**Background**

Growers and spray contractors with small, steep or wet plots cannot always bring a tractor in, and spraying by knapsack is slow and exposes the worker. A maker of farm equipment wants to sell them a spraying multirotor drone through its dealers. One person should be able to carry it to the field, set it up and fly it. It is a mid-priced product: cost matters, but not at the expense of safe flight.

**Goals**

- Carry and spray 10 litres (10 kg) of liquid per flight, and empty the tank within 5 minutes.
- Leave no more than 0.5 litres undrained when flying 10 degrees nose down.
- Give full thrust of at least 1.7 times the take-off weight.
- Take off from a 2 m wide farm track.
- Pack down by hand, without tools, to 900 by 900 mm in plan and 650 mm high.
- Refill from a can through an opening of at least 70 mm.
- Be visible to the pilot at dusk.

**Constraints**

- Volume: 300 a year.
- Mass without battery and liquid: 14 kg at most.
- Battery: the customer's 14-cell pack, 174 by 238 by 117 mm and 6.3 kg, 51.8 V nominal and 58.8 V full. It is changed at each landing, without tools.
- Each rotor mount must stand a proof load of 225 N upward with the feet held.
- Everything works outdoors at 0 to 40 °C in drifting spray, and is rinsed after use. Electronics must stay dry, and wetted parts must resist common crop chemicals.
- Wearing or damaged parts must be replaceable with ordinary hand tools.

## Design

**Getting 28 kg off a farm track**

I start with the weight. The liquid is 10 kg and the pack 6.3 kg. I budget 10.5 kg for the dry aircraft, but my parts estimate comes nearer 12.0 kg, so I size on that: 28.3 kg, or 278 N.

Four 762 mm (30 inch) rotors stand 650 mm from the centre. Neighbours are 919 mm apart, which leaves 157 mm between tips and a swept square of 1,681 mm. Six rotors could survive a motor failure. With the same tip gap they could be about 630 mm across on a 2 m track. Their discs would total 1.87 m² against 1.82 m², so hover power would hardly change, but there would be two more arms, motors and controllers to pay for, carry and fold. I take four, so losing one rotor loses the aircraft. The buyer has still to say whether that will do. The flight controller is therefore set to keep it inside a boundary, below 5 m/s and less than 10 m above the lowest ground where anyone stands, and to stop all motors when it tips past 60 degrees. If that takes half a second, the other three rotors can add 3 × 136 / 18.3 × 0.5 = 11 m/s to an empty aircraft. At 16 m/s it lands within 16 / 9.81 × √(16² + 2 × 9.81 × 10) = 35 m. With 10 m more for braking and position error, everyone, the pilot included, stays 45 m outside the boundary. The cut-off has still to be tested on a tether, and a thrown blade could fly further, so its range must be worked out before release.

Each rotor lifts 69 N in hover and, by estimate, 136 N at 4,800 rpm. Hover should draw about 3,800 W, or 73 A at 51.8 V. At top speed the propeller needs about 4.6 N·m. The speed controller's 60 A limit allows 60 × 51.8 × 0.87 / 503 rad/s = 5.4 N·m. In hover the torque falls with speed squared to 2.3 N·m, against a 3.4 N·m rating. The motor drives the propeller directly.

I buy the wound stator, magnet ring and bearings, and turn the base and bell. That lets the bell's spokes work as a fan, drawing air through the stator. A 6001 bearing, held by a shoulder and a circlip, takes the thrust.

The blades are moulded in carbon-filled nylon, in two hands, and pivot so that they can be laid back. Each pulls about 2.9 kN at top speed, by estimate. A 6 mm shoulder screw held at both ends, in hub and strap, sees 2,900 / (2 × 28.3) = 51 MPa in shear if they share the pull evenly. Bending governs, at about 1,450 × (8 − 2.3) / 21.2 = 390 MPa; its fatigue is still to be worked out.

**Arms that fold and stay stiff**

At 1,681 mm across, the aircraft has to pack down. Detachable arms would mean opening a power plug, a signal plug and a liquid coupling on each arm at every field. I fold them sideways instead, 132 degrees, all the same way round, so that leads and hoses stay connected.

The proof load puts 225 × 0.35 = 79 N·m on each fold. A plain cross pin with 0.1 mm of play on a 20 mm lever would let the motor move 1.75 mm. So the fork has a half-round tongue that lies along the knuckle, and a screwed collar with a shallow cone wedges it shut. The collar can travel 4 mm further as the parts wear. The price is seven turns per arm. An O-ring brakes the collar when it is tight.

Four nested disc springs press the hinge with 3.2 kN. Friction then holds a folded arm with about 3,200 × 0.005 × 2 × 0.15 = 4.8 N·m, barely more than the 4.5 N·m I estimate from the arm's own weight with the aircraft on its side. A wet or worn hinge could let the arm swing at whoever carries it, so a hook-and-loop strap, closed by hand, ties each folded arm's drop rod to the next arm's stub. It pulls about 0.31 m from the hinge, so 4.5 / 0.31 = 15 N holds the arm. In flight it is wound up on the rod.

The arms are 35 by 1 mm tubes in 7075. Bending at the mouth of the root clamp is 225 × 498 / 883 mm³ = 127 MPa. Carbon tube and plate would be lighter, but the mass limit can be met without them, and aluminium can be sawn, drilled and laser cut.

The body is two 7075 plates 50 mm apart, 2 mm below and 1.2 mm above, joined by four root clamps and four cross-shaped braces. An ASA skirt, bedded in sealant, and a vacuum-formed canopy close it. A sponge profile on the top plate's edge seals against both.

**Ten litres between the legs**

If the tank sat 150 mm ahead of the centre and the pack behind it, emptying 10 kg would shift the trim by 15 N·m. I put the tank under the body and the pack in a hollow in the tank's top, so both lie near the middle. The pack slides in from the front over a ramped sill, with 7.6 mm to spare under the body's screw heads, and drops between two sills 242 mm apart. Two straps hold it.

The tank is rotationally moulded in HDPE. At 300 a year that suits a deep, closed shape better than a blow mould, and it leaves no seams to weld in the sloping floor. The floor falls 7 degrees from the front to a sump. Moulding this way forms neither fine threads nor tight positions. The necks are therefore turned and spin-welded in, the brass inserts are melted in, and the battery tray, sills, pump and flow meter have slots or wide holes for their screws.

Four clamps on the legs carry the tank. The legs are 20 by 1 mm tubes splayed 20 degrees, bolted through moulded tees to two skids. Bonded crush tubes keep the cross bolts from flattening the thin walls.

The pump and flow meter hang under the tank. An 8 mm hose runs to each arm and into a hollow drop rod. There are two single nozzles in front and two twins behind. Six 015 fans pass about 3.5 L/min at 3 bar, so 2 L/min needs 3 × (2/3.5)² ≈ 1 bar.

**Wiring and building it**

The main plug sits on the front right leg. Two 8 AWG leads run from it to a distribution board on the bottom plate. All four controllers at their limit, with the pump, draw about 243 A, against the 250 A that the board's terminals take for 10 seconds. How long they can carry full thrust, at 210 A, has to be worked out. There are no fuses in the arm circuits, since one that blew would drop the aircraft. Each arm's leads cross the fold in an 11 mm conduit, with slack coiled in the stub. The controller sits in an aluminium case on the arm, close to its motor.

The repeated sections, such as motor mounts and controller cases, are extruded profiles sawn to length. Hubs are milled, and shafts, motor bases and bells turned.

Assembly starts from the bottom plate, which takes the skirt and then the side frames. Clamps, braces and board follow, then the finished arms, the top plate, the avionics and the canopy. The tank slides in from the rear, and the propellers go on last, after a water test. In service the tank comes off with eight screws, once its hoses and the pump's plug are released: four in its clamps, two in the hose branches at its sides, and two in the flow meter, whose lead has no plug outside the body. A controller's lid lifts out when two nuts are slackened.

**Where it stands against the brief**

- 10 litres: the tank should hold this with about 2.3 litres of air above. To be measured.
- Emptying in 5 minutes: to be tested, since hose losses are not yet known.
- Undrained liquid: about 0.2 litres at 10 degrees by estimate. To be tested.
- Thrust: 4 × 136 / 278 = 1.96 times the weight, on an estimated thrust. To be tested.
- Farm track: met when square to it, 1,681 of 2,000 mm. Turned 45 degrees the aircraft spans 2,062 mm, so the flight controller must hold its heading.
- Packed size: met while the rotors stay as set, against 900 and 650 mm. The motors fit a 654 mm square. The laid-back blade tips reach about 750 mm with each rotor set square to its arm, and the height is 572 mm. No tools are needed. Nothing holds the rotors yet, so a blade tie must be added.
- Filler: met, 82 mm, though the body overhangs the front 17 to 24 mm of it, from 74 mm higher up. Only 58 mm is clear from straight above, so pouring from a can must be tried.
- Visibility at dusk: a lamp at each arm's tip. To be tested.
- Dry mass: 12.0 kg by estimate against 14 kg. To be weighed.
- One person: 18.3 kg to carry with the pack. To be tried in the field.
- Battery: met. The sills close to 239 mm on the most shrunken tank, 1 mm more than the pack. The pack's own tolerance must be asked of the buyer.
- Proof load: to be tested. I estimate that local yielding starts at 244 N, at the stub's inner edge, which is only 8% above the proof load. Not every strength case has been worked through yet. The rest, and a closer sum for that edge, are due before release.
- Spray, rinsing and chemicals: to be tested. The filler seal and strainer gasket are EPDM, which swells in oily products, and must change to FKM.
- 0 to 40 °C: motor and controller heat is to be worked out, then tested.
- Hand-tool repair: met for bolted pieces. Tubes bonded into the folds, and the lock collars trapped on them, are replaced as arm assemblies. Motors are replaced whole, since one bearing is bonded in.
- Cost: not costed. This must be done before release.

The blades worry me most. In wet glass-filled nylon I estimate flutter at 5,650 rpm, only 1.18 times top speed, and up to 82 MPa beside the pivot bush. Wet, that nylon breaks at roughly 110 MPa, which is too little in hand for a blade that could hit someone. The blades are therefore moulded in a dearer, carbon-filled nylon 6.12, which is stiffer and takes up less water. That alone does not clear them, and safe flight is missed for now. Before anything flies, the eye must be made stronger, flutter and stress must be worked out again for the new nylon, and a soaked propeller must pass a spin test. The model still has the weaker eye.

design.py (build123d, millimetres) builds the pieces and their assembly, and ends with product, the parts list, where each made piece names the folder of its shop programs. Its other words: bodies: what moves as one, the first standing still; joins: how the copies of a body hold; joints: a tree, each at 0 in the pose drawn; stops: copies that meet at the end of a range; cables: drawn only; order: each copy with the way it comes from, and how far; show: about six seconds of the product at work; carries: the load of its use; yearly: how many are made in a year; spec: the ratings, loads, sizes and flows of such a product; drives: what moves each axis; tools: tool points with their payload; balances: it walks, flies, swims or balances; tolerances: datums, sizes and fits that matter, by piece. Part 1 of 4:

FILE: design.py
"""Folding spray quadcopter, 10 litre class. x to the right, y to the rear, z up."""
import functools
import math

from build123d import *


# ---------------------------------------------------------------- main sizes
ARM_Z = 476  # arm axes over the ground
ROTOR_R = 650  # rotor axes from the centre
AZIMUTHS = (225, 315, 45, 135)
CORNERS = ("front left", "front right", "rear right", "rear left")
SPINS = (1, -1, 1, -1)  # 1: anticlockwise from above
PROP_ANGLES = (140, 47, 135, 39)
CLEAR = {3: 3.4, 4: 4.5}  # clearance holes
PITCH = {3: 0.5, 4: 0.7, 5: 0.8, 6: 1}  # coarse threads
BOLT_HOLE = 4.2  # close hole for the M4 cross bolts
TAPPING_PILOT = 2.4
G18, G14 = (9.73, 0.907), (13.16, 1.337)  # ISO 228 G1/8 and G1/4: diameter, pitch
UP = (Align.CENTER, Align.CENTER, Align.MIN)
DOWN = (Align.CENTER, Align.CENTER, Align.MAX)

# ---------------------------------------------------------------- body
DECK_GAP = 50  # between the plates
DECK_Z = ARM_Z - DECK_GAP / 2
ROOF_Z = ARM_Z + DECK_GAP / 2
BOTTOM_T, TOP_T = 2, 1.2
BODY_PLAN = [(55, 177), (132, 100)]  # one quarter, at the top plate
BODY_TAPER = 1.3  # the skirt draws in by this toward the bottom plate
BODY_FILLET = 8
EDGE_BREAK = 0.4  # round the bottom plate's underside, where hands lift the aircraft
ROOT_FACE = sum(BODY_PLAN[0]) / math.sqrt(2)  # the skirt's corner faces from the centre
SKIRT_WALL = 2
TRIM_LEG, TRIM_REACH, TRIM_RISE, TRIM_SQUEEZE = 1, 5, 3, (0.3, 0.8)  # the sealing profile on the top plate's edge; squeeze on skirt and canopy
SKIRT_H = DECK_GAP - TRIM_LEG
SKIRT_BOSSES = [(42, 168), (123, 30)]
SKIRT_BOSS_D, SKIRT_BOSS_H = 6, 10
GROOVE_W, GROOVE_H, GROOVE_PITCH, GROOVES, GROOVE_SINK = 3, 20, 10, 7, 0.7  # blind, in the skirt's nose and tail
ARM_SLOT, ARM_SLOT_LEAN = 40, 4  # the mould's halves shut on each other along the slots' leaning flanks
SKIRT_INSIDE = BODY_PLAN[1][0] - BODY_TAPER - SKIRT_WALL  # its side walls, at the bottom plate
GATE_REACH, GATE_W, GATE_LIFT = 6, 8, 1  # a tab inside each side wall takes the gate, and keeps its scar off the bottom plate
BOOT_D, BOOT_L, BOOT_BORE = 44, 15, 33.2  # stretched 5% over the stub
HATCH = [(30, 62), (46, 46)]  # opening of the top plate
GROMMET_X, GROMMET_HOLE, METER_HOLE = 108, 20, 12
MAIN_LANE, PUMP_LANE, PUMP_SIGNAL_LANE = 3.6, 5.8, -5.6  # where the leads pass the right grommet, from its middle
AERIAL_AT, AERIAL_D, AERIAL_L, SMA = [(106, 27), (-106, -27)], 8, 85, (6.35, 0.706)  # between the legs; SMA bulkhead thread 1/4-36
STANDOFF_D = 4.2
CLAMP_U, CLAMP_SCREW_U = (112, 152), (119, 145)  # root clamp along each arm
CLAMP_D, CLAMP_BACK, CLAMP_RIB, CLAMP_SLIT, CLAMP_LUG, CLAMP_THREAD = 41, 23.5, 7.5, 2, 10, 8.2
FOOT_V, HEAD_V, PINCH_V = 8.5, -12.5, 22  # its ribs: two below, one above beside the dog screws' rib, and the pinch lug
BRACE_AT, BRACE_SCREW, BRACE_T, BRACE_BAR, BRACE_PAD, BRACE_THREAD = 86, 54, 6, 4, (8, 11), 8
ACCESS_D = 6  # over the board's screws
# Canopy: height, a quarter of the outline, and by how many walls the inside lies in and down.
CANOPY = [
    (478, [(57, 183), (93, 148), (137, 103)], 0.85, 0),
    (514, [(55, 180), (91, 145), (134, 101)], 0.8, 0.35),
    (518, [(54, 177), (90, 144), (131, 99)], 0.55, 0.85),
    (528, [(42, 138), (85, 139), (99, 76)], 0.5, 0.9),
    (551, [(30, 80), (56, 74), (70, 56)], 0.3, 1),
]
CANOPY_WALL = 1.6
CANOPY_RIM_Z, CANOPY_LIP = 499, (150, 180)  # the rim falls to the lip between these two y
CANOPY_SCREW, CANOPY_POST, CANOPY_PAD_D = (113, 45), 18, 12
TRAY, TRAY_T, DAMPER_AT, DAMPER_H, DAMPER_NECK = (130, 76), 1.5, (56, 29), 10, 6
TRAY_Z = ROOF_Z + TOP_T + DAMPER_H
BOARD, BOARD_T, BOARD_HOLE, BOARD_POST = (110, 120), 1.6, (48, 53), 8
BOARD_Z = DECK_Z - BOTTOM_T + BOARD_POST
SOCKET_U = 44  # arm sockets from the centre
MAIN_PADS = [(43, -11.5), (43, 11.5)]
TERMINAL_D, TERMINAL_H, TERMINAL_HOLE, EYE_W, EYE_T, EYE_BARREL = 14, 8, 4.4, 10, 1.5, (9, 21)  # M5 terminals and the main leads' eyes
SMALL_SOCKETS = [(14, 0), (0, -48)]  # pump, power module
XT60, XT30 = (15.5, 8, 15.5, 7.2, 4.5), (10.2, 5.2, 10, 5, 1.8)  # AMASS plugs: width, depth, height, pin pitch, hole
MR60, SIGNAL_PLUG = (20.5, 8.3), (8, 6)
PLUG_H = 8
CONTROLLER, POWER_MODULE, RECEIVER = (46, 72, 18), (34, 55, 14), (38, 52, 14)
POWER_MODULE_AT, RECEIVER_AT, ANTENNA_Y, STATUS_Y = (-22, -124), (22, -124), 108, 140

# ---------------------------------------------------------------- arm: u along it from the centre, v to its left, w up
TUBE_D, TUBE_WALL = 35, 1
STUB_U, TUBE_U = (CLAMP_U[0], 286), (350, 690)
CRUSH_D = 6  # tubes on the cross bolts, bonded through both walls of the thin tubes
FOLD_U, FOLD_V, FOLD_RANGE = 300, 28, 132
SLEEVE_D, SOCKET_D, CABLE_BORE, MOUTH_R, NECK_D = 38, 35.1, 32, 1.5, 37
CONDUIT_D, LANE = 11, 9.5  # the conduit round each arm's leads passes the cross bolts this far from the axis
BUNG_T, BUNG_SQUEEZE, SLIT = 5, 0.3, 0.4
LUG_R, EAR_GAP, EAR_SPAN, PIN_D, BUSH_D, SLIDE_D = 8, 16, 30, 6, 8, 10
DISC, DISCS, DISC_CONE, DISC_SHIM = (15, 5.2, 0.7), 4, 0.14, 0.2  # nested, and pressed to 800 N each
BUSH_FLANGE, SLIDER_L, SLIDER_PLAY = (14, 1), 7.8, 0.2  # the flanges are the friction faces that keep a folded arm in
SLOT_TOP = EAR_GAP / 2 + BUSH_FLANGE[1] + SLIDER_PLAY
SLOT_V, SLOT_R = 17, 4.5
# The fork and the knuckle are measured from the fold.
FORK_START, FORK_SHOULDER, FORK_D, FORK_BOLTS = -52, -14, 48, (-44, -25)
CONE = [(18, 24), (34, 22)]  # the tongue's wedge: u, radius
TONGUE_V, TONGUE_PLAY = -4, 0.1
NOSE_R, NOSE_CORNER, LUG_T, LUG_END, LUG_ROOT, EAR_CORNER = 7.5, 4, 14, 14, 4.5, 3
LOCK_THREAD, LOCK_PITCH, LOCK_U, LOCK_TURNS, LOCK_TAKE_UP = 42, 3, (48, 76), 7, 4
LOCK_RING, LOCK_LAND, LOCK_GROOVE = (39, 3), (36, 43), (37.5, 41.5)  # an O-ring brakes the collar, so that it cannot shake loose
KNUCKLE_END, COLLAR_END = 108, 68
KNUCKLE_BOLT = COLLAR_END + LOCK_TURNS * LOCK_PITCH + 3.5  # its head stops the collar
COLLAR_D, COLLAR_TAIL_D, COLLAR_TAIL = 53, 50, 8
FLUTES, FLUTE_D, FLUTE_DEPTH, FLUTE_START = 12, 10, 1.2, 38
MOUNT_U, MOUNT_W, MOUNT_WALL, MOUNT_GAP = (600, 690), 56, 1.4, 1
SADDLE_H, MOUNT_FLANGE, KEEL_H, KEEL_W, KEEL_FLOOR = 22, 3.5, 36, 26, 4.5
MOTOR_SCREW = (24, 23.5)  # M4, tightened crosswise to 1 N m, which leaves the mount's gap open
PORTHOLE_D, PORTHOLE_W = 9, 9  # three in each side of the saddle
DOWEL_U, DOWEL_D = 676, 4  # clocks the motor on the tube
CASE_U, CASE_W, CASE_BOTTOM, CASE_TOP, CASE_WALL, CASE_FLOOR = (488, 598), 46, 13, 37, 1.2, 19
CASE_PAD = 16  # the controller is bonded to this
CASE_RIM, LID_W, LID_TAB, LID_TAB_V, END_PLATE_TOP = CASE_TOP - CASE_WALL, 36, 6, 11, 39
END_PLATE_T, END_RING_D = 2, 41
TIE_ROD, TIE_ROD_L, TIE_ROD_DEPTH, TIE_BOSS, SADDLE_WEB = (17.5, 17), 130, 10, 5.5, 16
LEAD_U, LEAD_HOLE_D, LAMP_HOLE_D = 499, 18, 14  # the supply's plug passes from the tube into the case
LEAD_SLEEVE, LAMP_SLEEVE = (LEAD_HOLE_D + 0.5, 12, 7), (LAMP_HOLE_D + 0.5, 11.5, 7)
ESC, ESC_U = (62, 30, 13), 548  # leaves a bay for the plugs at each end
ESC_W = CASE_FLOOR + ESC[2] / 2
ESC_SOCKET, SUPPLY_V, SIGNAL_V = 3, -3.5, 10  # depth of its sockets, and where the two in its inner end lie
PHASE_D, PHASE_PITCH, PHASE_SLOT = 4, 5, (22, 9.5)  # 12 AWG; the slot passes the motor's plug
LAMP_D, LAMP_FLANGE, LAMP_SPIGOT, LAMP_SCREW, LAMP_BOARD_D = 41, 4, 12, 11, 35
LENS_H, LENS_WALL, LENSLET_R, LENSLET_H = 18, 2, 5, 1.2
LEDS = [(-7.5, 10.5), (0, 12.8), (7.5, 10.5)]  # one string; the other is its mirror image
ROD_D, ROD_L, ROD_FLANGE_D, ROD_FLANGE_T, ROD_SCREW, ROD_PILOT = 16, 126, 30, 4, 11.5, 15
ROD_PORT_Z, ROD_PORT_FACE, ROD_PORT_FLAT, ROD_PORT_THREAD, ROD_PORT_DEPTH = 59, 6, 16, 9, 10.5
ROD_PORT_GRIP = 6.5  # ISO 7-1 R1/8, made up tight
FOLD_STRAP, FOLD_STRAP_Z = (31, ROD_D, 20), -30  # wound up on the drop rod in flight; ties the folded arm to the next arm's stub
NOZZLE_RING, NOZZLE_GLAND = (10, 1.5), (13.6, 1.2)  # O-ring, and its recess in the rod's end
ROD_BORE, ROD_BORE_L, ROD_THREAD, ROD_WAY, ROD_WAY_L, ROD_HOLLOW, ROD_HOLLOW_L = 8.8, 56, 10, 5, 66, 12.5, 47
NOZZLE_L, TWIN_ANGLE = 31, 28
HOSE_D, HOSE_TIE_U, HOSE_W = 8, 448, -32

# ---------------------------------------------------------------- motor and propeller, z from the saddle's top
BASE_D, BASE_T, BOSS_D, STATOR_Z, STATOR_H = 98, 9, 34, 13, 18
BOSS_TOP = STATOR_Z + STATOR_H
STATOR_D, SLOTS, POLES, AIR_GAP = 83, 36, 42, 0.5
SHAFT_D = 12
LOWER_BEARING, UPPER_BEARING = (28, 8, 17.1), (24, 6, 15.8)  # 6001 and 6901: outside, width, inner ring
BEARING_Z, UPPER_SEAT = 6, UPPER_BEARING[0] + 0.02  # H7: the upper bearing finds its place, and is bonded there
CIRCLIP_GROOVE, CIRCLIP_SLOT, CIRCLIP_T = 29.4, 1.3, 1.2  # DIN 472, 28 x 1.2
WINDOW_R, WINDOW_ANGLE, WINDOW_FILLET = (21, 45), 66, 5.5
NOTCH_W, NOTCH_H = 16, 6.5  # in the base's rim, for the phase leads
BELL_D, BELL_BORE, BELL_Z, BELL_ROOF, BELL_TOP, RING_Z = 96, 93, 10, 34.5, 40, (12, 32)
VANES, VANE_T, FAN_R, FAN_FILLET, FAN_OUTLET_R, FAN_OUTLET_H, COVER_T = 8, 3.5, (20, 43), 4.5, 34, 3, 0.8  # the bell's spokes are a radial fan under its cover
VANE_TOP = BELL_TOP - COVER_T
PILOT_D, PILOT_H, SPACER_D, SHAFT_THREAD = 16, 2.5, 15, 13
END_WASHER, END_GAP = (15, 5.3, 2), 0.7  # DIN 7349 M5, and the room between it and the shaft's end
HUB_SCREW = (9, 12.5)  # propeller face: 4 x M3 on a 31 mm circle
HUB_T, HUB_FOOT_T, HUB_W, PIVOT_R, STRAP_T, STRAP_W, STOP_W = 13, 6.5, 18, 30, 4, 16, 16
PIN_SEAT = 4  # the blade pins' shoulders (6 h8) stand this deep in close bores (H8) of the hub
SEAT_POSITION, STRAP_POSITION = 0.03, 0.02  # true position of the pins' bores in hub and strap; each pair is cut in one set-up
BLADE_ROOT_R, BLADE_TAB, BLADE_STACK, BLADE_RANGE = 15, 16, 12, 100
EYE_GROOVE, TAB_POCKET, CORING_DEPTH = (9.3, 10.7), (8, 24), 2.5  # under the washers
BLADE_WASHER, BOW_WASHER, BOW_GAP, STRAP_HOLE = (20, 6.4, 1), (12, 6.4, 0.3), 0.7, PIN_D + 0.03
BLADE_ROOT_T = BLADE_STACK - 2 * BLADE_WASHER[2] - BOW_GAP
PIVOT_BUSH, PIVOT_GROOVE = (SLIDE_D - 0.05, PIN_D + 0.05, BLADE_ROOT_T), (9, 2)
STOP_X = PIVOT_R - (BLADE_ROOT_R - STOP_W / 2 * math.cos(math.radians(BLADE_RANGE))) / math.sin(math.radians(BLADE_RANGE))
# Blade 30 x 9 inch: distance from the pivot, leading edge, trailing edge, thickness, pitch angle, camber.
BLADE = [
    (10, 14, -14, 6, 0, 0), (28, 16, -19, 6, 6, 0.3), (48, 19.5, -27, 5.9, 15, 1.2), (70, 24, -38, 5.3, 18, 1.8),
    (95, 25, -41, 5, 16.5, 2), (125, 24, -39, 4.7, 13.5, 1.9), (160, 22, -35, 4.5, 11, 1.7), (200, 20, -31, 4.2, 9, 1.5),
    (240, 17, -27, 3.8, 7.7, 1.3), (280, 14, -22, 3.2, 6.7, 1.1), (312, 11, -18, 2.5, 6, 0.9), (335, 8, -15, 2, 5.7, 0.7),
    (351, 1, -11, 1.6, 5.5, 0.3),
]
BLADE_EDGE = 1  # land along both edges

# ---------------------------------------------------------------- landing gear: s down along a leg
LEG_D, LEG_WALL, LEG_X, LEG_Y, SPLAY = 20, 1, 108, 62, 20
LEG_SOCKET_D = LEG_D + 0.1
LEG_Z = DECK_Z - BOTTOM_T
FOOT_D, FOOT_BORE, FOOT_L, FOOT_END, FOOT_TAPER, SKID_L = 30, 19.4, 55, 5, 8, 500
SKID_S = (LEG_Z - FOOT_D / 2) / math.cos(math.radians(SPLAY))
SEAT_HEAD_D, SEAT_HEAD, SEAT_D, SEAT_L, SEAT_FLOOR, SEAT_BOLT, SEAT_SCREW, SEAT_THREAD = 38, 20, 24, 55, 18, 42, 8.5, 10
SEAT_BORE = 12
TEE_D, TEE_L, TEE_H, TEE_FLOOR, TEE_BOLT, TEE_PAD, TEE_THROAT = 26.5, 40, 42, 12.5, 28, 14, 18.4
LEG_L = SKID_S - TEE_FLOOR - SEAT_FLOOR
LEDGE_S, HANGER_T, HANGER_REACH, HANGER_D, HANGER_PINCH = 226, 10, 46, 31, 20
HOLDER_S, HOLDER_H, MAIN_PLUG, MAIN_PLUG_AT = 56, 38, (16, 24, 32), (15, -26)

# ---------------------------------------------------------------- tank
TANK_WALL, TANK_R = 2.2, 10
TANK_BOTTOM, TANK_TOP, TANK_HALF, TANK_FRONT = 179, 346, 163, -200
SUMP, FLOOR_FALL, FLOOR_FRONT = (-4, 56), 7, -145  # the floor falls from all sides to a sump, which stays covered in nose-down flight


def ledge(x=None, z=None):
    """A point (x, z) of the tank's sloping underside, which is square to the legs."""
    sin, cos = math.sin(math.radians(SPLAY)), math.cos(math.radians(SPLAY))
    return (x, LEG_Z - (LEDGE_S - (x - LEG_X) * sin) / cos) if z is None else (LEG_X + (LEDGE_S - (LEG_Z - z) * cos) / sin, z)


def tank_floor(y):
    """The height of the floor ahead of the sump."""
    return TANK_BOTTOM + (SUMP[0] - y) * math.tan(math.radians(FLOOR_FALL))


TANK_CHINE = ledge(x=TANK_HALF + 5)  # from here up the sides run along the legs
TANK_SIDE = (TANK_CHINE[0] - LEG_X) * math.cos(math.radians(SPLAY)) - (LEG_Z - TANK_CHINE[1]) * math.sin(math.radians(SPLAY))  # from the legs' axes
Y_PIECE_S = 185
# Each lobe: half of its front view (x, z), its side view (y, z), half of its plan (x, y).
TANK_BELLY = (
    [ledge(z=TANK_BOTTOM), TANK_CHINE, (TANK_CHINE[0] - (TANK_TOP - TANK_CHINE[1]) * math.tan(math.radians(SPLAY)), TANK_TOP)],
    [(TANK_FRONT, 240), *[(y, tank_floor(y)) for y in (FLOOR_FRONT, SUMP[0] + 8)], (SUMP[1] - 2, tank_floor(SUMP[0] + 8)), (170, 235), (170, TANK_TOP + 1), (-135, TANK_TOP + 1), (TANK_FRONT, 312)],
    [(120, TANK_FRONT - 1), (TANK_HALF, -135), (TANK_HALF, 80), (80, 171)],
)
NECK_DECK, SPOUT_BLEND = 349, 6
TANK_SPOUT = (
    [(70, 200), (70, NECK_DECK)],
    [(100, 215), (262, 300), (262, NECK_DECK + 1), (100, NECK_DECK + 1)],
    [(66, 99), (66, 230), (28, 263)],
)
PACK = (174, 238, 117)  # the 14S pack that the bay takes
BAY_Z, BAY_HALF, BAY_END, BAY_CORNER, BAY_SLOPE, BAY_RIM = 316, 100, 138, 32, 15, 6
STRAP_Y, STRAP_X, STRAP_BAND, STRAP_SLOT, GROOVE_DEPTH = (-100, 20), PACK[0] / 2 + 2, (20, 1.4), 4, 3
FILLER_Y, FILLER_SEAT, FILLER_TOP = 200, NECK_DECK + 1, 375
OUTLET_Y, OUTLET_Z = sum(SUMP) / 2, TANK_BOTTOM - 16
# The turning mould forms no fine thread, so both necks are turned and spin-welded in
FILLER_D, FILLER_PITCH, FILLER_FLANGE, FILLER_HOLE, FILLER_BORE, FILLER_H = 96, 3, 100, 88, 82, FILLER_TOP - FILLER_SEAT
OUTLET_D, OUTLET_PITCH, OUTLET_FLANGE, OUTLET_HOLE, OUTLET_BORE, OUTLET_H = 40, 2, 48, 28, 22, TANK_BOTTOM - OUTLET_Z
NECK_FLANGE_T = 2.5
INSERT_D, INSERT_L, INSERT_END, KNURL_H, INSERT_WAIST = {3: 6, 4: 7}, 9, 1.2, 0.22, (0.5, 3, 5)  # over the knurl, by thread; the waist's depth, and from where to where
# The turning mould holds no inserts, so they are melted into pockets 0.5 under their knurl, and the melt fills their waists
POCKET_D, POCKET_L = {size: d - 0.5 for size, d in INSERT_D.items()}, INSERT_L + 1
FRONT_INSERTS = [(31, 293), (37, 271), (31, 249)]
CAP_D, CAP_H, CAP_WALL, CAP_RELIEF, CAP_RIBS, SEAL_T, VENT_HOLE = 108, 26, 2.5, 5, 18, 2, 6
OUTLET_CAP_D, OUTLET_CAP_DEPTH, OUTLET_CAP_FLOOR, STRAINER_T = 52, 13.5, 9, 1.5
OUTLET_FLUTES, OUTLET_FLUTE_DEPTH, OUTLET_FLUTE_END, OUTLET_RING, OUTLET_GLAND = 8, 2.5, 6.5, (13, 2), (18, 1.6)
SILL_Y, SILL_W, SILL_H, SILL_FLAT, SILL_TOE, SILL_SCREW, SILL_SINK = PACK[1] / 2 + 2, 130, 6, 11, 33, 6, 2.4  # the pack rides up one sill and drops in between the two
PACK_TRAY, PACK_TRAY_Y, PACK_TRAY_T, PACK_TRAY_SCREW = (194, 2 * (SILL_Y + 14)), -24, 2, (55, SILL_Y + SILL_SCREW)
TRAY_SLOT, SILL_PLAY = (8, 5), 2  # slots take up the tank's shrinkage: the tray's point at its middle, the sills' lie lengthwise
PUMP_Y, PUMP_FOOT, PUMP_AXIS, PUMP_PORT, PUMP_TEE_X = -85, (32, 25), -30, (53, -38), 74
PUMP_FOOT_T, PUMP_WASHER = 4, (9, 3.2, 0.8)  # pump and meter hang on M3 screws, whose 1.5 of room in the feet takes up the tank's shrinkage
METER_AT, METER_EAR, METER_AXIS = (-100, -45), 24, -13  # on the left slope
PORT_D, PORT_BORE, PORT_DEPTH, METER_PORT, PUMP_INLET = 17, 12, 16, 30, 46  # push-in ports of the suction line


# ================================================================ sketches that several pieces use
def outline(points, plane=Plane.XY, grow=0, radius=0):
    with BuildSketch(plane) as sketch:
        Polygon(*points, align=None)
        if grow:
            offset(amount=grow, kind=Kind.INTERSECTION)
        if radius:
            fillet(sketch.vertices(), radius)
    return sketch.sketch


def both_sides(half):
    return [*half, *[(-x, y) for x, y in reversed(half)]]


def all_round(quarter):
    return both_sides([*[(x, -y) for x, y in quarter], *reversed(quarter)])


def four(x, y):
    return [(-x, -y), (x, -y), (x, y), (-x, y)]


def along_x(points):
    """A half section given as (x, radius), to revolve about X."""
    return outline(points, Plane.XY)


def about_z(points):
    """A half section given as (radius, z), to revolve about Z."""
    return outline(points, Plane.XZ)


def facing(point, way):
    """A place whose z points along way."""
    return Plane(origin=point, z_dir=way).location


def clamp_screws(vs):
    """Where the root clamps' screws stand in plan."""
    return [tuple((Rot(0, 0, a) * Pos(u, v)).position)[:2] for a in AZIMUTHS for u in CLAMP_SCREW_U for v in vs]


CLAMP_FEET = clamp_screws((-FOOT_V, FOOT_V))
BRACES = [Rot(0, 0, a) * Pos(BRACE_AT, 0, ARM_Z) * Plane.YZ.location for a in range(0, 360, 90)]
BRACE_SCREWS = four(BRACE_AT, BRACE_SCREW) + four(BRACE_SCREW, BRACE_AT)
SEAT_SCREWS = [(x + dx, y + dy) for x, y in four(LEG_X, LEG_Y) for dx, dy in four(SEAT_SCREW, SEAT_SCREW)]
SKIRT_SCREWS = [p for boss in SKIRT_BOSSES for p in four(*boss)]
SIDES = [Rot(0, 0, turn) * Pos(LEG_X, 0, LEG_Z) * Rot(0, -SPLAY, 0) for turn in (0, 180)]  # right, left
LEGS = [side * Pos(0, y, 0) for side in SIDES for y in (-LEG_Y, LEG_Y)]
FLIP = Rot(180, 0, 0)
TO_X = Rot(0, 90, 0)  # turns z into +x
TO_Y = Rot(-90, 0, 0)  # turns z into +y
METER = SIDES[1] * Pos(*METER_AT, -LEDGE_S)
TRAY_INSERTS = [Pos(x, PACK_TRAY_Y + y, BAY_Z) for x, y in four(*PACK_TRAY_SCREW)]
PUMP = Pos(0, PUMP_Y, tank_floor(PUMP_Y)) * Rot(-FLOOR_FALL, 0, 0)
PUMP_INSERTS = [PUMP * Pos(x, y) * FLIP for x, y in four(*PUMP_FOOT)]
SIDE_INSERTS = [side * Pos(TANK_SIDE, 0, -Y_PIECE_S) * TO_X for side in SIDES]
HANGER_INSERTS = [leg * Pos(-HANGER_REACH, 0, -LEDGE_S) * FLIP for leg in LEGS]
METER_INSERTS = [METER * Pos(x, 0, 0) * FLIP for x in (-METER_EAR, METER_EAR)]
INSERTS = {4: [*TRAY_INSERTS, *HANGER_INSERTS, *SIDE_INSERTS, *[facing((x, TANK_FRONT, z), (0, -1, 0)) for x, z in both_sides(FRONT_INSERTS)]], 3: PUMP_INSERTS + METER_INSERTS}


# ================================================================ body
def make_bottom_plate():
    with BuildPart() as plate:
        extrude(outline(all_round(BODY_PLAN), grow=-BODY_TAPER, radius=BODY_FILLET), BOTTOM_T)
        chamfer(plate.edges().group_by(Axis.Z)[0], EDGE_BREAK)
        with BuildSketch():
            for d, places in ((CLEAR[4], CLAMP_FEET + SEAT_SCREWS), (CLEAR[3], SKIRT_SCREWS + BRACE_SCREWS), (STANDOFF_D, four(*BOARD_HOLE)),
                              (GROMMET_HOLE, [(GROMMET_X, 0)]), (METER_HOLE, [(-GROMMET_X, 0)]), (6.5, AERIAL_AT), (6, [(0, STATUS_Y)])):
                with Locations(*places):
                    Circle(d / 2)
        extrude(amount=BOTTOM_T, mode=Mode.SUBTRACT)
    return plate.part


def make_top_plate():
    """The arms press on it from all four corners, so it is whole but for the hatch."""
    with BuildPart() as plate:
        extrude(outline(all_round(BODY_PLAN), radius=BODY_FILLET), TOP_T)
        extrude(outline(all_round(HATCH), radius=BODY_FILLET), TOP_T, mode=Mode.SUBTRACT)
        with BuildSketch():
            for d, places in ((CLEAR[4], clamp_screws((HEAD_V, 0, PINCH_V))), (CLEAR[3], BRACE_SCREWS), (STANDOFF_D, four(*CANOPY_SCREW)),
                              (DAMPER_NECK, four(*DAMPER_AT)), (ACCESS_D, four(*BOARD_HOLE))):
                with Locations(*places):
                    Circle(d / 2)
        extrude(amount=TOP_T, mode=Mode.SUBTRACT)
    return plate.part


def clamp_section(bore):
    """A ring with ribs that reach both plates, a lug for the pinch screws, and a thick back opposite it."""
    top, lug = DECK_GAP / 2, PINCH_V - CLAMP_RIB / 2
    with BuildSketch(Plane.YZ) as section:
        Circle(CLAMP_D / 2)
        with Locations((-FOOT_V, -top / 2), (FOOT_V, -top / 2), (HEAD_V, top / 2), (0, top / 2)):
            Rectangle(CLAMP_RIB, top)
        Polygon((10, -CLAMP_LUG), (lug + CLAMP_RIB, -CLAMP_LUG), (lug + CLAMP_RIB, top), (lug, top), (lug, 15), (10, 12), align=None)
        Polygon((-FOOT_V, 0), (HEAD_V, 18), (HEAD_V - CLAMP_RIB / 2, 18), (-CLAMP_BACK, 7), (-CLAMP_BACK, -7), (-FOOT_V - CLAMP_RIB / 2, -18), (-FOOT_V, -18), align=None)
        fillet(section.vertices(), 0.5)
        Circle(bore / 2, mode=Mode.SUBTRACT)
    return section.sketch


# Tapped holes: v, the w where each starts, its way, and its depth. Those of feet and dogs run into the bore.
CLAMP_TAPS = [(-FOOT_V, -DECK_GAP / 2, 1, 12), (FOOT_V, -DECK_GAP / 2, 1, 12), (HEAD_V, DECK_GAP / 2, -1, CLAMP_THREAD), (0, DECK_GAP / 2, -1, 9),
              (PINCH_V, -CLAMP_LUG, 1, CLAMP_LUG + 0.6)]


def make_root_clamp():
    """Origin on the arm's axis, at the inner end."""
    with BuildPart() as clamp:
        extrude(clamp_section(TUBE_D), CLAMP_U[1] - CLAMP_U[0])
        Box(CLAMP_U[1] - CLAMP_U[0], CLAMP_D, CLAMP_SLIT, align=(Align.MIN, Align.MIN, Align.CENTER), mode=Mode.SUBTRACT)
        for u in (u - CLAMP_U[0] for u in CLAMP_SCREW_U):
            for v, w, way, depth in CLAMP_TAPS:
                with Locations(facing((u, v, w), (0, 0, way))):
                    Cylinder(2, depth, align=UP, mode=Mode.SUBTRACT)
            with Locations((u, HEAD_V, DECK_GAP / 2)):
                Cylinder(1.65, CLAMP_THREAD + 1.2, align=DOWN, mode=Mode.SUBTRACT)
            with Locations((u, PINCH_V, 0)):
                Cylinder(CLEAR[4] / 2, DECK_GAP, align=UP, mode=Mode.SUBTRACT)
    return clamp.part


def brace_blank():
    """Flat in XY: x along the deck, y up."""
    foot = DECK_GAP / 2 - BRACE_PAD[1] / 2
    with BuildPart() as blank:
        with BuildSketch() as cross:
            for side in (-1, 1):
                Rectangle(2 * math.hypot(BRACE_SCREW, foot), BRACE_BAR, rotation=side * math.degrees(math.atan2(foot, BRACE_SCREW)))
            with Locations(*four(BRACE_SCREW, foot)):
                Rectangle(*BRACE_PAD)
            fillet(cross.vertices(), 0.6)
        extrude(amount=BRACE_T)
    return blank.part


def make_deck_brace():
    """Carries the shear between the two plates, from one root clamp to the next."""
    with BuildPart() as brace:
        add(brace_blank())
        with Locations(*[facing((x, y, BRACE_T / 2), (0, -y, 0)) for x, y in four(BRACE_SCREW, DECK_GAP / 2)]):
            Cylinder(1.5, BRACE_THREAD, align=UP, mode=Mode.SUBTRACT)
            Cylinder(1.25, BRACE_THREAD + 1, align=UP, mode=Mode.SUBTRACT)
    return brace.part


def skirt_body(inset):
    with BuildPart() as body:
        loft([outline(all_round(BODY_PLAN), Plane.XY.offset(z), -inset - taper, BODY_FILLET - inset) for z, taper in ((0, BODY_TAPER), (SKIRT_H, 0))])
    return body.part


def arm_slot(squeeze=0):
    """The skirt's opening for one arm, about the arm's axis."""
    r, top = ARM_SLOT / 2 + squeeze, SKIRT_H - DECK_GAP / 2
    foot = Vector(r, 0).rotate(Axis.Z, -ARM_SLOT_LEAN)
    mouth = foot.X + (top - foot.Y) * math.tan(math.radians(ARM_SLOT_LEAN))
    with BuildSketch(Plane.YZ) as slot:
        with BuildLine():
            Polyline(foot, (mouth, top), (-mouth, top), (-foot.X, foot.Y))
            ThreePointArc((-foot.X, foot.Y), (0, -r), foot)
        make_face()
    return slot.sketch


def skirt_slots():
    with BuildPart() as slots:
        for a in AZIMUTHS:
            extrude(Rot(0, 0, a) * Pos(ROOT_FACE - 8, 0, DECK_GAP / 2) * arm_slot(), 14)
    return slots.part


def skirt_grooves():
    with BuildPart() as grooves:
        for y in (-BODY_PLAN[0][1], BODY_PLAN[0][1]):
            with BuildSketch(Plane.XZ.offset(y)):
                with GridLocations(GROOVE_PITCH, 0, GROOVES, 1):
                    Trapezoid(GROOVE_W + 0.7, GROOVE_H, 89, align=(Align.CENTER, Align.MIN))
            extrude(amount=4, both=True)
        add(skirt_body(GROOVE_SINK), mode=Mode.SUBTRACT)
    return grooves.part


def make_skirt():
    with BuildPart() as skirt:
        add(skirt_body(0))
        add(skirt_body(SKIRT_WALL), mode=Mode.SUBTRACT)
        for x, y in SKIRT_SCREWS:
            to_wall = math.copysign(90, y) if abs(y) > abs(x) else 90 - math.copysign(90, x)
            with BuildSketch():
                with Locations(Pos(x, y) * Rot(0, 0, to_wall)):
                    Circle(SKIRT_BOSS_D / 2 + 0.2)
                    Rectangle(6.8, 1.8, align=(Align.MIN, Align.CENTER))
            extrude(amount=SKIRT_BOSS_H, taper=1)
        tab = [(1, 0), (-1, 0), (-2, GATE_LIFT), (-GATE_REACH, GATE_LIFT), (-GATE_REACH, GATE_LIFT + SKIRT_WALL), (1, GATE_LIFT + SKIRT_WALL)]
        for turn in (0, 180):
            extrude(Rot(0, 0, turn) * Pos(SKIRT_INSIDE) * outline(tab, Plane.XZ), GATE_W / 2, both=True)
        with Locations(*SKIRT_SCREWS):
            Cone(TAPPING_PILOT / 2, TAPPING_PILOT / 2 - 0.1, SKIRT_BOSS_H, align=UP, mode=Mode.SUBTRACT)
        add(skirt_slots(), mode=Mode.SUBTRACT)
        add(skirt_grooves(), mode=Mode.SUBTRACT)
    return skirt.part


def make_root_boot():
    with BuildPart() as boot:
        extrude(arm_slot(0.35), -3)
        revolve(along_x([(0, 0), (0, BOOT_D / 2), (4, BOOT_D / 2 - 0.2), (BOOT_L - 1, 19.5), (BOOT_L, 18.7), (BOOT_L, 0)]), Axis.X)
        Cylinder(BOOT_BORE / 2, 2 * BOOT_L, rotation=(0, 90, 0), mode=Mode.SUBTRACT)
    return boot.part


def canopy_body(inside):
    """The canopy as a solid, or the room inside it; z = 0 at the lip."""
    wall, pad = CANOPY_WALL * inside, ROOF_Z + CANOPY_POST + CANOPY_WALL - CANOPY[0][0]
    with BuildPart() as body:
        loft([outline(all_round(quarter), Plane.XY.offset(z - CANOPY[0][0] - down * wall), -inward * wall) for z, quarter, inward, down in CANOPY], ruled=True)
        with Locations(*[(x, y, pad - wall) for x, y in four(*CANOPY_SCREW)]):
            Cone(CANOPY_PAD_D / 2 + 0.4 * wall, CANOPY_PAD_D / 2 + 0.4 * wall + 14, 14, align=UP, mode=Mode.SUBTRACT)
    return body.part


def make_canopy():
    rim = CANOPY_RIM_Z - CANOPY[0][0]
    with BuildPart() as canopy:
        add(canopy_body(False))
        add(canopy_body(True), mode=Mode.SUBTRACT)
        arches = both_sides([(CANOPY_LIP[1], -1), (CANOPY_LIP[1], 0), (CANOPY_LIP[0], rim)])
        extrude(outline(arches, Plane.YZ), 150, both=True, mode=Mode.SUBTRACT)
        with Locations(*four(*CANOPY_SCREW)):
            Cylinder(CLEAR[3] / 2, 60, align=UP, mode=Mode.SUBTRACT)
    return canopy.part


def canopy_inside(z, grow):
    """The inside of the canopy's side wall at that height."""
    (low, below, inward, _), (high, above, *_) = CANOPY[:2]
    part = (z - low) / (high - low)
    quarter = [(a + (c - a) * part, b + (d - b) * part) for (a, b), (c, d) in zip(below, above)]
    return outline(all_round(quarter), Plane.XY.offset(z - ROOF_Z), grow - inward * CANOPY_WALL)


def make_deck_seal():
    """A U that grips the top plate's edge: its lower leg seals on the skirt, its back on the canopy. z = 0 under the plate."""
    low, high = -TRIM_LEG - TRIM_SQUEEZE[0], TOP_T + TRIM_RISE
    with BuildPart() as seal:
        loft([canopy_inside(ROOF_Z + z, TRIM_SQUEEZE[1]) for z in (low, high)], ruled=True)
        extrude(outline(all_round(BODY_PLAN), grow=-TRIM_REACH, radius=BODY_FILLET), high, both=True, mode=Mode.SUBTRACT)
        extrude(outline(all_round(BODY_PLAN), radius=BODY_FILLET), TOP_T, mode=Mode.SUBTRACT)
    return seal.part


def make_avionics_tray():
    with BuildPart() as tray:
        with BuildSketch():
            RectangleRounded(*TRAY, 8)
            with Locations(*four(*DAMPER_AT)):
                Circle(DAMPER_NECK / 2, mode=Mode.SUBTRACT)
            with GridLocations(76, 0, 2, 1):
                RectangleRounded(18, 44, 6, mode=Mode.SUBTRACT)
        extrude(amount=TRAY_T)
    return tray.part


def make_power_board():
    with BuildPart() as board:
        with BuildSketch():
            RectangleRounded(*BOARD, 6)
            with Locations(*four(*BOARD_HOLE)):
                Circle(1.6, mode=Mode.SUBTRACT)
            with Locations(*MAIN_PADS):
                Circle(TERMINAL_HOLE / 2, mode=Mode.SUBTRACT)
            for places, (*size, pitch, hole) in (([Rot(0, 0, a) * Pos(SOCKET_U) * Rot(0, 0, 90) for a in AZIMUTHS], XT60), (SMALL_SOCKETS, XT30)):
                with Locations(*places):
                    with GridLocations(pitch, 0, 2, 1):
                        Circle(hole / 2, mode=Mode.SUBTRACT)
        extrude(amount=BOARD_T)
    return board.part


# ================================================================ arm
def make_arm_stub():
    with BuildPart() as stub:
        with BuildSketch(Plane.YZ):
            Circle(TUBE_D / 2)
            Circle(TUBE_D / 2 - TUBE_WALL, mode=Mode.SUBTRACT)
        extrude(amount=STUB_U[1] - STUB_U[0])
        with Locations(*[(u - STUB_U[0], 0, 0) for u in CLAMP_SCREW_U]):
            Cylinder(BOLT_HOLE / 2, TUBE_D, align=UP, mode=Mode.SUBTRACT)
        with Locations(*[(FOLD_U + u - STUB_U[0], 0, 0) for u in FORK_BOLTS]):
            Cylinder(CRUSH_D / 2, 2 * TUBE_D, rotation=(90, 0, 0), mode=Mode.SUBTRACT)
    return stub.part


def make_arm_tube():
    with BuildPart() as tube:
        with BuildSketch(Plane.YZ):
            Circle(TUBE_D / 2)
            Circle(TUBE_D / 2 - TUBE_WALL, mode=Mode.SUBTRACT)
        extrude(amount=TUBE_U[1] - TUBE_U[0])
        with Locations((FOLD_U + KNUCKLE_BOLT - TUBE_U[0], 0, 0)):
            Cylinder(CRUSH_D / 2, 2 * TUBE_D, mode=Mode.SUBTRACT)
        with Locations((LEAD_U - TUBE_U[0], 0, 0)):
            Cylinder(LEAD_HOLE_D / 2, TUBE_D, align=UP, mode=Mode.SUBTRACT)
        with Locations((DOWEL_U - TUBE_U[0], 0, 0)):
            Cylinder(BOLT_HOLE / 2, TUBE_D, align=DOWN, mode=Mode.SUBTRACT)
    return tube.part


def crush_length(socket):
    """As long as fits across the socket that shuts it in."""
    return math.floor(10 * math.sqrt(socket**2 - CRUSH_D**2)) / 10


ARM_CRUSH_L, LEG_CRUSH_L = crush_length(SOCKET_D), crush_length(LEG_SOCKET_D)


def make_arm_crush_tube():
    return ring(CRUSH_D, BOLT_HOLE, ARM_CRUSH_L)


def make_lead_bung():
    """Shuts a tube round the leads, which go in through its slit and are bedded in sealant"""
    with BuildPart() as bung:
        with BuildSketch():
            Circle(TUBE_D / 2 - TUBE_WALL + BUNG_SQUEEZE)
            with Locations((LANE, 0)):
                Circle(CONDUIT_D / 2, mode=Mode.SUBTRACT)
                Rectangle(TUBE_D, SLIT, align=(Align.MIN, Align.CENTER), mode=Mode.SUBTRACT)
        extrude(amount=BUNG_T)
    return bung.part


def mouth(half):
    """The edge of a fold's half that the conduit bends over."""
    return [edge for edge in half.edges().filter_by(GeomType.CIRCLE) if abs(edge.radius - CABLE_BORE / 2) < 0.01 and edge.arc_center.length < 0.01]


def keyhole(d, lug, reach, root=0):
    """Section of the profiles that both halves of the fold are cut from: a ring with a lug."""
    with BuildSketch(Plane.YZ) as section:
        Circle(d / 2)
        Rectangle(FOLD_V + reach, lug, align=(Align.MIN, Align.CENTER))
        if root:
            fillet([v for v in section.vertices() if v.Y and abs(math.hypot(v.X, v.Y) - d / 2) < 0.01 and v.X > 0], root)
        Circle(CABLE_BORE / 2, mode=Mode.SUBTRACT)
    return section.sketch


FORK_SLEEVE = [(FORK_START, SLEEVE_D / 2 - 0.4), (FORK_START + 0.4, SLEEVE_D / 2), (FORK_SHOULDER, SLEEVE_D / 2), (FORK_SHOULDER, 42)]
FORK_SOCKET = [(FORK_START, SOCKET_D / 2 + 0.5), (FORK_START + 0.5, SOCKET_D / 2), (STUB_U[1] - FOLD_U, SOCKET_D / 2), (STUB_U[1] - FOLD_U, CABLE_BORE / 2)]
FORK_TONGUE = [(CONE[1][0], CONE[1][1]), CONE[0], (LUG_R, FORK_D / 2), (LUG_R, 42)]
FORK_CRADLE = [(CONE[1][0], NECK_D / 2 + 0.55), (CONE[1][0] - 0.5, NECK_D / 2 + TONGUE_PLAY / 2), (0, NECK_D / 2 + TONGUE_PLAY / 2), (0, CABLE_BORE / 2)]


def fork_ear():
    with BuildSketch() as ear:
        with Locations((FORK_SHOULDER, FOLD_V)):
            Rectangle(LUG_R - FORK_SHOULDER, 2 * LUG_R, align=(Align.MIN, Align.CENTER))
        inner, outer = ear.vertices().group_by(Axis.X)[-1].sort_by(Axis.Y)
        fillet(outer, LUG_R)
        fillet(ear.vertices().sort_by_distance(tuple(inner))[0], EAR_CORNER)
    return ear.sketch


def make_fold_fork():
    """The fixed half of the fold; origin on the arm's axis, in the butting face."""
    with BuildPart() as fork:
        extrude(Pos(FORK_START) * keyhole(FORK_D, EAR_SPAN, LUG_R), CONE[1][0] - FORK_START)
        revolve(along_x([*FORK_SLEEVE, *reversed(FORK_TONGUE), *FORK_CRADLE, *reversed(FORK_SOCKET)]), Axis.X, mode=Mode.INTERSECT)
        with Locations((0, TONGUE_V, 0)):
            Box(50, 60, 60, align=(Align.MIN, Align.MIN, Align.CENTER), mode=Mode.SUBTRACT)
        fillet(mouth(fork), MOUTH_R)
        extrude(fork_ear(), EAR_SPAN / 2, both=True)
        with BuildSketch(Plane.YZ.offset(-LUG_R)):
            with Locations((SLOT_V, SLOT_TOP)):
                RectangleRounded(40, SLOT_TOP + EAR_GAP / 2, SLOT_R, align=(Align.MIN, Align.MAX))
        extrude(amount=3 * LUG_R, mode=Mode.SUBTRACT)
        with Locations((0, FOLD_V, 0)):
            Cylinder(PIN_D / 2, EAR_SPAN, mode=Mode.SUBTRACT)
            Cylinder(SLIDE_D / 2, EAR_SPAN, align=UP, mode=Mode.SUBTRACT)  # a bush slides here, so that the pin squeezes the lug
        with Locations(*[(u, 0, 0) for u in FORK_BOLTS]):
            Cylinder(BOLT_HOLE / 2, FORK_D, rotation=(90, 0, 0), mode=Mode.SUBTRACT)
    return fork.part


def make_fold_slider():
    """Slides in the upper ear and passes the pin's pull on to the lug."""
    with BuildPart() as slider:
        Cylinder(PIVOT_BUSH[0] / 2, SLIDER_L, align=UP)
        Cylinder(BUSH_FLANGE[0] / 2, BUSH_FLANGE[1], align=UP)
        Cylinder(PIVOT_BUSH[1] / 2, SLIDER_L, align=UP, mode=Mode.SUBTRACT)
    return slider.part


LAND_R, RELIEF_R = LOCK_THREAD / 2, LOCK_THREAD / 2 - 2
KNUCKLE_OUTSIDE = [(KNUCKLE_END, SLEEVE_D / 2 - 0.4), (KNUCKLE_END - 0.4, SLEEVE_D / 2), (LOCK_U[1], SLEEVE_D / 2), (LOCK_U[1] - 2, LOCK_THREAD / 2),
                   (LOCK_U[0] + 2, LOCK_THREAD / 2), (LOCK_U[0], RELIEF_R), (LOCK_LAND[1], RELIEF_R), (LOCK_LAND[1], LAND_R),
                   (LOCK_GROOVE[1], LAND_R), (LOCK_GROOVE[1], LOCK_RING[0] / 2), (LOCK_GROOVE[0], LOCK_RING[0] / 2), (LOCK_GROOVE[0], LAND_R),
                   (LOCK_LAND[0], LAND_R), (LOCK_LAND[0], NECK_D / 2), (LUG_END, NECK_D / 2)]
KNUCKLE_SOCKET = [(KNUCKLE_END, SOCKET_D / 2 + 0.5), (KNUCKLE_END - 0.5, SOCKET_D / 2), (TUBE_U[0] - FOLD_U, SOCKET_D / 2), (TUBE_U[0] - FOLD_U, CABLE_BORE / 2)]


def knuckle_lug():
    """The lug from above: a round nose, and a flank that lies on the fork's slot when the arm is folded."""
    stop = 180 - FOLD_RANGE
    heel = Vector(LUG_R, 0).rotate(Axis.Z, stop)
    tangent = Vector(NOSE_R, 0).rotate(Axis.Z, stop + math.degrees(math.acos(NOSE_R / LUG_R)))
    toe = Vector(LUG_END, heel.Y - (LUG_END - heel.X) / math.tan(math.radians(stop)))
    with BuildSketch() as lug:
        with BuildLine():
            Polyline(tangent, heel, toe, (LUG_END, -NOSE_R), (-NOSE_R, -NOSE_R), (-NOSE_R, 0))
            RadiusArc((-NOSE_R, 0), tangent, NOSE_R)
        make_face()
        fillet(lug.vertices().sort_by_distance((-NOSE_R, -NOSE_R, 0))[0], NOSE_CORNER)
    return Pos(0, FOLD_V) * lug.sketch


def make_fold_knuckle():
    """The moving half of the fold; origin on the arm's axis, in the butting face."""
    with BuildPart() as knuckle:
        extrude(knuckle_lug(), LUG_T / 2, both=True)
        extrude(keyhole(NECK_D, LUG_T, 1 - NOSE_R, LUG_ROOT), LUG_END)
        revolve(along_x([*KNUCKLE_OUTSIDE, (LUG_END, CABLE_BORE / 2), *reversed(KNUCKLE_SOCKET)]), Axis.X)
        fillet(mouth(knuckle), MOUTH_R)
        with Locations((0, FOLD_V, 0)):
            Cylinder(BUSH_D / 2, LUG_T, mode=Mode.SUBTRACT)
        with Locations((KNUCKLE_BOLT, 0, 0)):
            Cylinder(BOLT_HOLE / 2, FORK_D, mode=Mode.SUBTRACT)
    return knuckle.part


COLLAR_OUTSIDE = [(CONE[0][0], COLLAR_D / 2 - 0.8), (CONE[0][0] + 0.8, COLLAR_D / 2), (COLLAR_END - COLLAR_TAIL - 1.5, COLLAR_D / 2),
                  (COLLAR_END - COLLAR_TAIL, COLLAR_TAIL_D / 2), (COLLAR_END - 0.8, COLLAR_TAIL_D / 2), (COLLAR_END, COLLAR_TAIL_D / 2 - 0.8)]
COLLAR_SHOULDER = LOCK_LAND[1] + LOCK_TAKE_UP
COLLAR_INSIDE = [*CONE, (COLLAR_SHOULDER, CONE[1][1]), (COLLAR_SHOULDER, LOCK_THREAD / 2), (COLLAR_END, LOCK_THREAD / 2)]


def make_lock_collar():
    with BuildPart() as collar:
        revolve(along_x([*COLLAR_OUTSIDE, *reversed(COLLAR_INSIDE)]), Axis.X)
        with BuildSketch(Plane.YZ.offset(FLUTE_START)):
            with PolarLocations(COLLAR_D / 2 + FLUTE_D / 2 - FLUTE_DEPTH, FLUTES):
                Circle(FLUTE_D / 2)
        extrude(amount=COLLAR_END - FLUTE_START, mode=Mode.SUBTRACT)
    return collar.part


def saddle_section():
    """A hollow shelf on a half ring, with a web in the middle and two bosses for the tie rods."""
    with BuildSketch(Plane.YZ) as section:
        Polygon(*both_sides([(MOUNT_W / 2, MOUNT_GAP / 2), (MOUNT_W / 2, SADDLE_H)]), align=None)
        fillet(section.vertices(), 1)
        Circle(TUBE_D / 2, mode=Mode.SUBTRACT)
        with BuildSketch(mode=Mode.SUBTRACT) as void:
            Polygon(*both_sides([(MOUNT_W / 2 - MOUNT_WALL, MOUNT_GAP / 2 + MOUNT_WALL), (MOUNT_W / 2 - MOUNT_WALL, SADDLE_H - 1.6)]), align=None)
            Circle(TUBE_D / 2 + MOUNT_WALL, mode=Mode.SUBTRACT)
            Rectangle(SADDLE_WEB, 2 * SADDLE_H, mode=Mode.SUBTRACT)
            with Locations(*[(v, w + 5) for v, w in both_sides([TIE_ROD])]):
                SlotCenterToCenter(10, TIE_BOSS, rotation=90, mode=Mode.SUBTRACT)
            fillet(void.vertices().filter_by(lambda v: abs(v.Y - TIE_ROD[1]) > 0.01 and abs(v.Y - TIE_ROD[1] + TIE_BOSS / 2) > 0.01), 0.7)
    return section.sketch


PORTHOLES = [facing((u, side * MOUNT_W / 2, PORTHOLE_W), (0, -side, 0)) for u in (-MOTOR_SCREW[0], 0, MOTOR_SCREW[0]) for side in (-1, 1)]

def make_motor_saddle():
    """Origin where the rotor's axis crosses the arm's."""
    with BuildPart() as saddle:
        extrude(Pos(MOUNT_U[0] - ROTOR_R) * saddle_section(), MOUNT_U[1] - MOUNT_U[0])
        with Locations(*four(*MOTOR_SCREW)):
            Cylinder(CLEAR[4] / 2, SADDLE_H, align=UP, mode=Mode.SUBTRACT)
        with Locations(*PORTHOLES):
            Cylinder(PORTHOLE_D / 2, 2 * MOUNT_WALL, align=UP, mode=Mode.SUBTRACT)
        with Locations(*[Pos(MOUNT_U[0] - ROTOR_R, v, w) * TO_X for v, w in both_sides([TIE_ROD])]):
            Cylinder(1.5, TIE_ROD_DEPTH + 2, align=UP, mode=Mode.SUBTRACT)
            Cylinder(1.25, TIE_ROD_DEPTH + 3.5, align=UP, mode=Mode.SUBTRACT)
    return saddle.part


def keel_section():
    flange, side = -MOUNT_GAP / 2 - MOUNT_FLANGE, TUBE_D / 2 + MOUNT_WALL + 0.9
    with BuildSketch(Plane.YZ) as section:
        Polygon(*both_sides([(KEEL_W / 2, -KEEL_H), (side, -22), (side, flange), (MOUNT_W / 2, flange), (MOUNT_W / 2, -MOUNT_GAP / 2)]), align=None)
        Circle(TUBE_D / 2, mode=Mode.SUBTRACT)
        with BuildSketch(mode=Mode.SUBTRACT) as void:
            Polygon(*both_sides([(KEEL_W / 2 + 0.5, KEEL_FLOOR - KEEL_H), (side - MOUNT_WALL, -21.7), (side - MOUNT_WALL, -10.5)]), align=None)
            Circle(TUBE_D / 2 + MOUNT_WALL, mode=Mode.SUBTRACT)
            fillet(void.vertices(), 0.7)
    return section.sketch


def make_motor_clamp():
    """The lower half of the motor's mount, with a keel that carries the drop rod."""
    with BuildPart() as clamp:
        extrude(Pos(MOUNT_U[0] - ROTOR_R) * keel_section(), MOUNT_U[1] - MOUNT_U[0])
        for d, depth, places in ((CLEAR[4], KEEL_H, four(*MOTOR_SCREW)), (ROD_PILOT + 0.1, KEEL_FLOOR + 1, [(0, 0)]),
                                 (3, KEEL_FLOOR + 1, [(-ROD_SCREW, 0), (ROD_SCREW, 0)]), (DOWEL_D, KEEL_H, [(DOWEL_U - ROTOR_R, 0)])):
            with Locations(*[(x, y, -KEEL_H) for x, y in places]):
                Cylinder(d / 2, depth, align=UP, mode=Mode.SUBTRACT)
    return clamp.part


CASE_HALF = [(CASE_W / 2 - 2, CASE_BOTTOM), (CASE_W / 2, CASE_BOTTOM + 2), (CASE_W / 2, CASE_TOP - 6), (CASE_W / 2 - 6, CASE_TOP)]


def case_section():
    """A tray that sits on the tube, open at the top."""
    with BuildSketch(Plane.YZ) as section:
        Polygon(*both_sides(CASE_HALF), align=None)
        Circle(TUBE_D / 2 + 0.1, mode=Mode.SUBTRACT)
        with BuildSketch(mode=Mode.SUBTRACT):
            add(outline(both_sides(CASE_HALF), grow=-CASE_WALL))
            Circle(TUBE_D / 2 + 0.1 + CASE_WALL, mode=Mode.SUBTRACT)
            Rectangle(CASE_PAD, 2 * CASE_FLOOR, mode=Mode.SUBTRACT)
        with Locations((0, CASE_RIM)):
            Rectangle(CASE_W, CASE_WALL, align=(Align.CENTER, Align.MIN), mode=Mode.SUBTRACT)
    return section.sketch


def make_esc_case():
    with BuildPart() as case:
        extrude(case_section(), CASE_U[1] - CASE_U[0])
        with Locations((LEAD_U - CASE_U[0], 0, 0)):
            Cylinder(LEAD_HOLE_D / 2, CASE_FLOOR + 1, align=UP, mode=Mode.SUBTRACT)
    return case.part


def make_esc_lid():
    """Its tabs sit in the end plates; it lifts off the plugs once the tie nuts are slackened."""
    length = CASE_U[1] - CASE_U[0]
    with BuildPart() as lid:
        with BuildSketch():
            Rectangle(length - 0.4, LID_W)
            with GridLocations(0, 2 * LID_TAB_V, 1, 2):
                Rectangle(length + 2 * END_PLATE_T - 0.4, LID_TAB)
        extrude(amount=CASE_WALL)
    return lid.part


def make_esc_end_plate():
    """Flat in XY: x across the arm, y up. Its ring goes round the tube."""
    with BuildPart() as plate:
        with BuildSketch():
            Polygon(*both_sides([(END_RING_D / 2, 0), (CASE_W / 2, CASE_BOTTOM), CASE_HALF[2], (CASE_HALF[3][0], END_PLATE_TOP)]), align=None)
            Circle(END_RING_D / 2)
            Circle(TUBE_D / 2 + 0.2, mode=Mode.SUBTRACT)
            with Locations(*both_sides([TIE_ROD])):
                Circle(CLEAR[3] / 2, mode=Mode.SUBTRACT)
            with Locations(*both_sides([(LID_TAB_V, CASE_TOP)])):
                Rectangle(LID_TAB + 0.4, CASE_WALL + 0.8, align=(Align.CENTER, Align.MAX), mode=Mode.SUBTRACT)
        extrude(amount=END_PLATE_T)
    return plate.part


def make_esc_lead_plate():
    """The end plate on the motor's side."""
    with BuildPart() as plate:
        add(make_esc_end_plate())
        with BuildSketch():
            with Locations((0, ESC_W)):
                RectangleRounded(*PHASE_SLOT, 1.5)
        extrude(amount=END_PLATE_T, mode=Mode.SUBTRACT)
    return plate.part


def make_phase_grommet():
    """The three leads go in through its slits"""
    with BuildPart() as grommet:
        with BuildSketch():
            RectangleRounded(*(size + 2 * BUNG_SQUEEZE for size in PHASE_SLOT), 1.5 + BUNG_SQUEEZE)
            with GridLocations(PHASE_PITCH, 0, 3, 1):
                Circle(PHASE_D / 2, mode=Mode.SUBTRACT)
                Rectangle(SLIT, PHASE_SLOT[1], align=(Align.CENTER, Align.MIN), mode=Mode.SUBTRACT)
        extrude(amount=BUNG_T)
    return grommet.part


LAMP_PLUG = TUBE_D / 2 - TUBE_WALL - 0.05
LAMP_OUTSIDE = [(LAMP_PLUG - 0.6, -LAMP_SPIGOT), (LAMP_PLUG, -LAMP_SPIGOT + 0.6), (LAMP_PLUG, 0), (LAMP_D / 2, 0), (LAMP_D / 2, LAMP_FLANGE)]
LAMP_INSIDE = [(15, -LAMP_SPIGOT), (15, -1), (LAMP_HOLE_D / 2, -1), (LAMP_HOLE_D / 2, LAMP_FLANGE)]


def make_lamp_base():
    with BuildPart() as base:
        revolve(about_z([*LAMP_OUTSIDE, *reversed(LAMP_INSIDE)]), Axis.Z)
        with GridLocations(2 * LAMP_SCREW, 0, 2, 1):
            Cylinder(1.5, 2 * LAMP_FLANGE, mode=Mode.SUBTRACT)
    return base.part


def make_lamp_board():
    with BuildPart() as board:
        with BuildSketch():
            Circle(LAMP_BOARD_D / 2)
            with GridLocations(2 * LAMP_SCREW, 0, 2, 1):
                Circle(1.6, mode=Mode.SUBTRACT)
        extrude(amount=BOARD_T)
    return board.part


def make_lamp_lens():
    r, wall = LAMP_D / 2, LENS_WALL
    with BuildPart() as lens:
        revolve(about_z([(r - wall, 0), (r, 0), (r - 0.5, LENS_H - 6), (r - 3.5, LENS_H), (0, LENS_H), (0, LENS_H - wall),
                         (r - 4.7, LENS_H - wall), (r - 0.5 - wall, LENS_H - 6.5)]), Axis.Z)
        dome = split(Sphere(LENSLET_R, mode=Mode.PRIVATE), Plane.XY.offset(LENSLET_R - LENSLET_H), mode=Mode.PRIVATE)
        with Locations(*[(x, side * y, LENS_H + LENSLET_H - LENSLET_R) for x, y in LEDS for side in (-1, 1)]):
            add(dome)  # one over each LED
        with Locations(*[(x, 0, BOARD_T) for x in (-LAMP_SCREW, LAMP_SCREW)]):
            Cone(4.4, 4.8, LENS_H - BOARD_T - 1, align=UP)  # wells for the screws
        with Locations(*[(x, 0, BOARD_T + wall) for x in (-LAMP_SCREW, LAMP_SCREW)]):
            Cone(3.05, 3.35, LENS_H - BOARD_T - wall, align=UP, mode=Mode.SUBTRACT)
            Cylinder(CLEAR[3] / 2, wall, align=DOWN, mode=Mode.SUBTRACT)
    return lens.part


ROD_OUTSIDE = [(ROD_D / 2 - 0.5, -ROD_L), (ROD_D / 2, -ROD_L + 0.5), (ROD_D / 2, -ROD_FLANGE_T), (ROD_FLANGE_D / 2 - 0.5, -ROD_FLANGE_T),
               (ROD_FLANGE_D / 2, -ROD_FLANGE_T + 0.5), (ROD_FLANGE_D / 2, 0), (ROD_PILOT / 2, 0), (ROD_PILOT / 2, 2.5), (ROD_PILOT / 2 - 0.5, 3)]


def make_drop_rod():
    """Wet from the hose port down to the nozzle; the hollow above the port only saves weight."""
    with BuildPart() as rod:
        revolve(about_z([(0, -ROD_L), *ROD_OUTSIDE, (ROD_HOLLOW / 2, 3), (ROD_HOLLOW / 2, -ROD_HOLLOW_L), (0, -ROD_HOLLOW_L)]), Axis.Z)
        with Locations((0, 0, -ROD_L)):
            Cylinder(NOZZLE_GLAND[0] / 2, NOZZLE_GLAND[1], align=UP, mode=Mode.SUBTRACT)
            Cylinder(G18[0] / 2, ROD_THREAD, align=UP, mode=Mode.SUBTRACT)
            Cylinder(ROD_BORE / 2, ROD_BORE_L, align=UP, mode=Mode.SUBTRACT)
            Cylinder(ROD_WAY / 2, ROD_WAY_L, align=UP, mode=Mode.SUBTRACT)
        with Locations(facing((-ROD_PORT_FACE, 0, -ROD_PORT_Z), (-1, 0, 0))):  # Rp1/8
            Cylinder(ROD_PORT_FLAT / 2, 3, align=UP, mode=Mode.SUBTRACT)
            Cylinder(G18[0] / 2, ROD_PORT_THREAD, align=DOWN, mode=Mode.SUBTRACT)
            Cylinder(ROD_BORE / 2, ROD_PORT_DEPTH, align=DOWN, mode=Mode.SUBTRACT)
        with GridLocations(2 * ROD_SCREW, 0, 2, 1):
            Cylinder(CLEAR[3] / 2, ROD_FLANGE_T, align=DOWN, mode=Mode.SUBTRACT)
    return rod.part
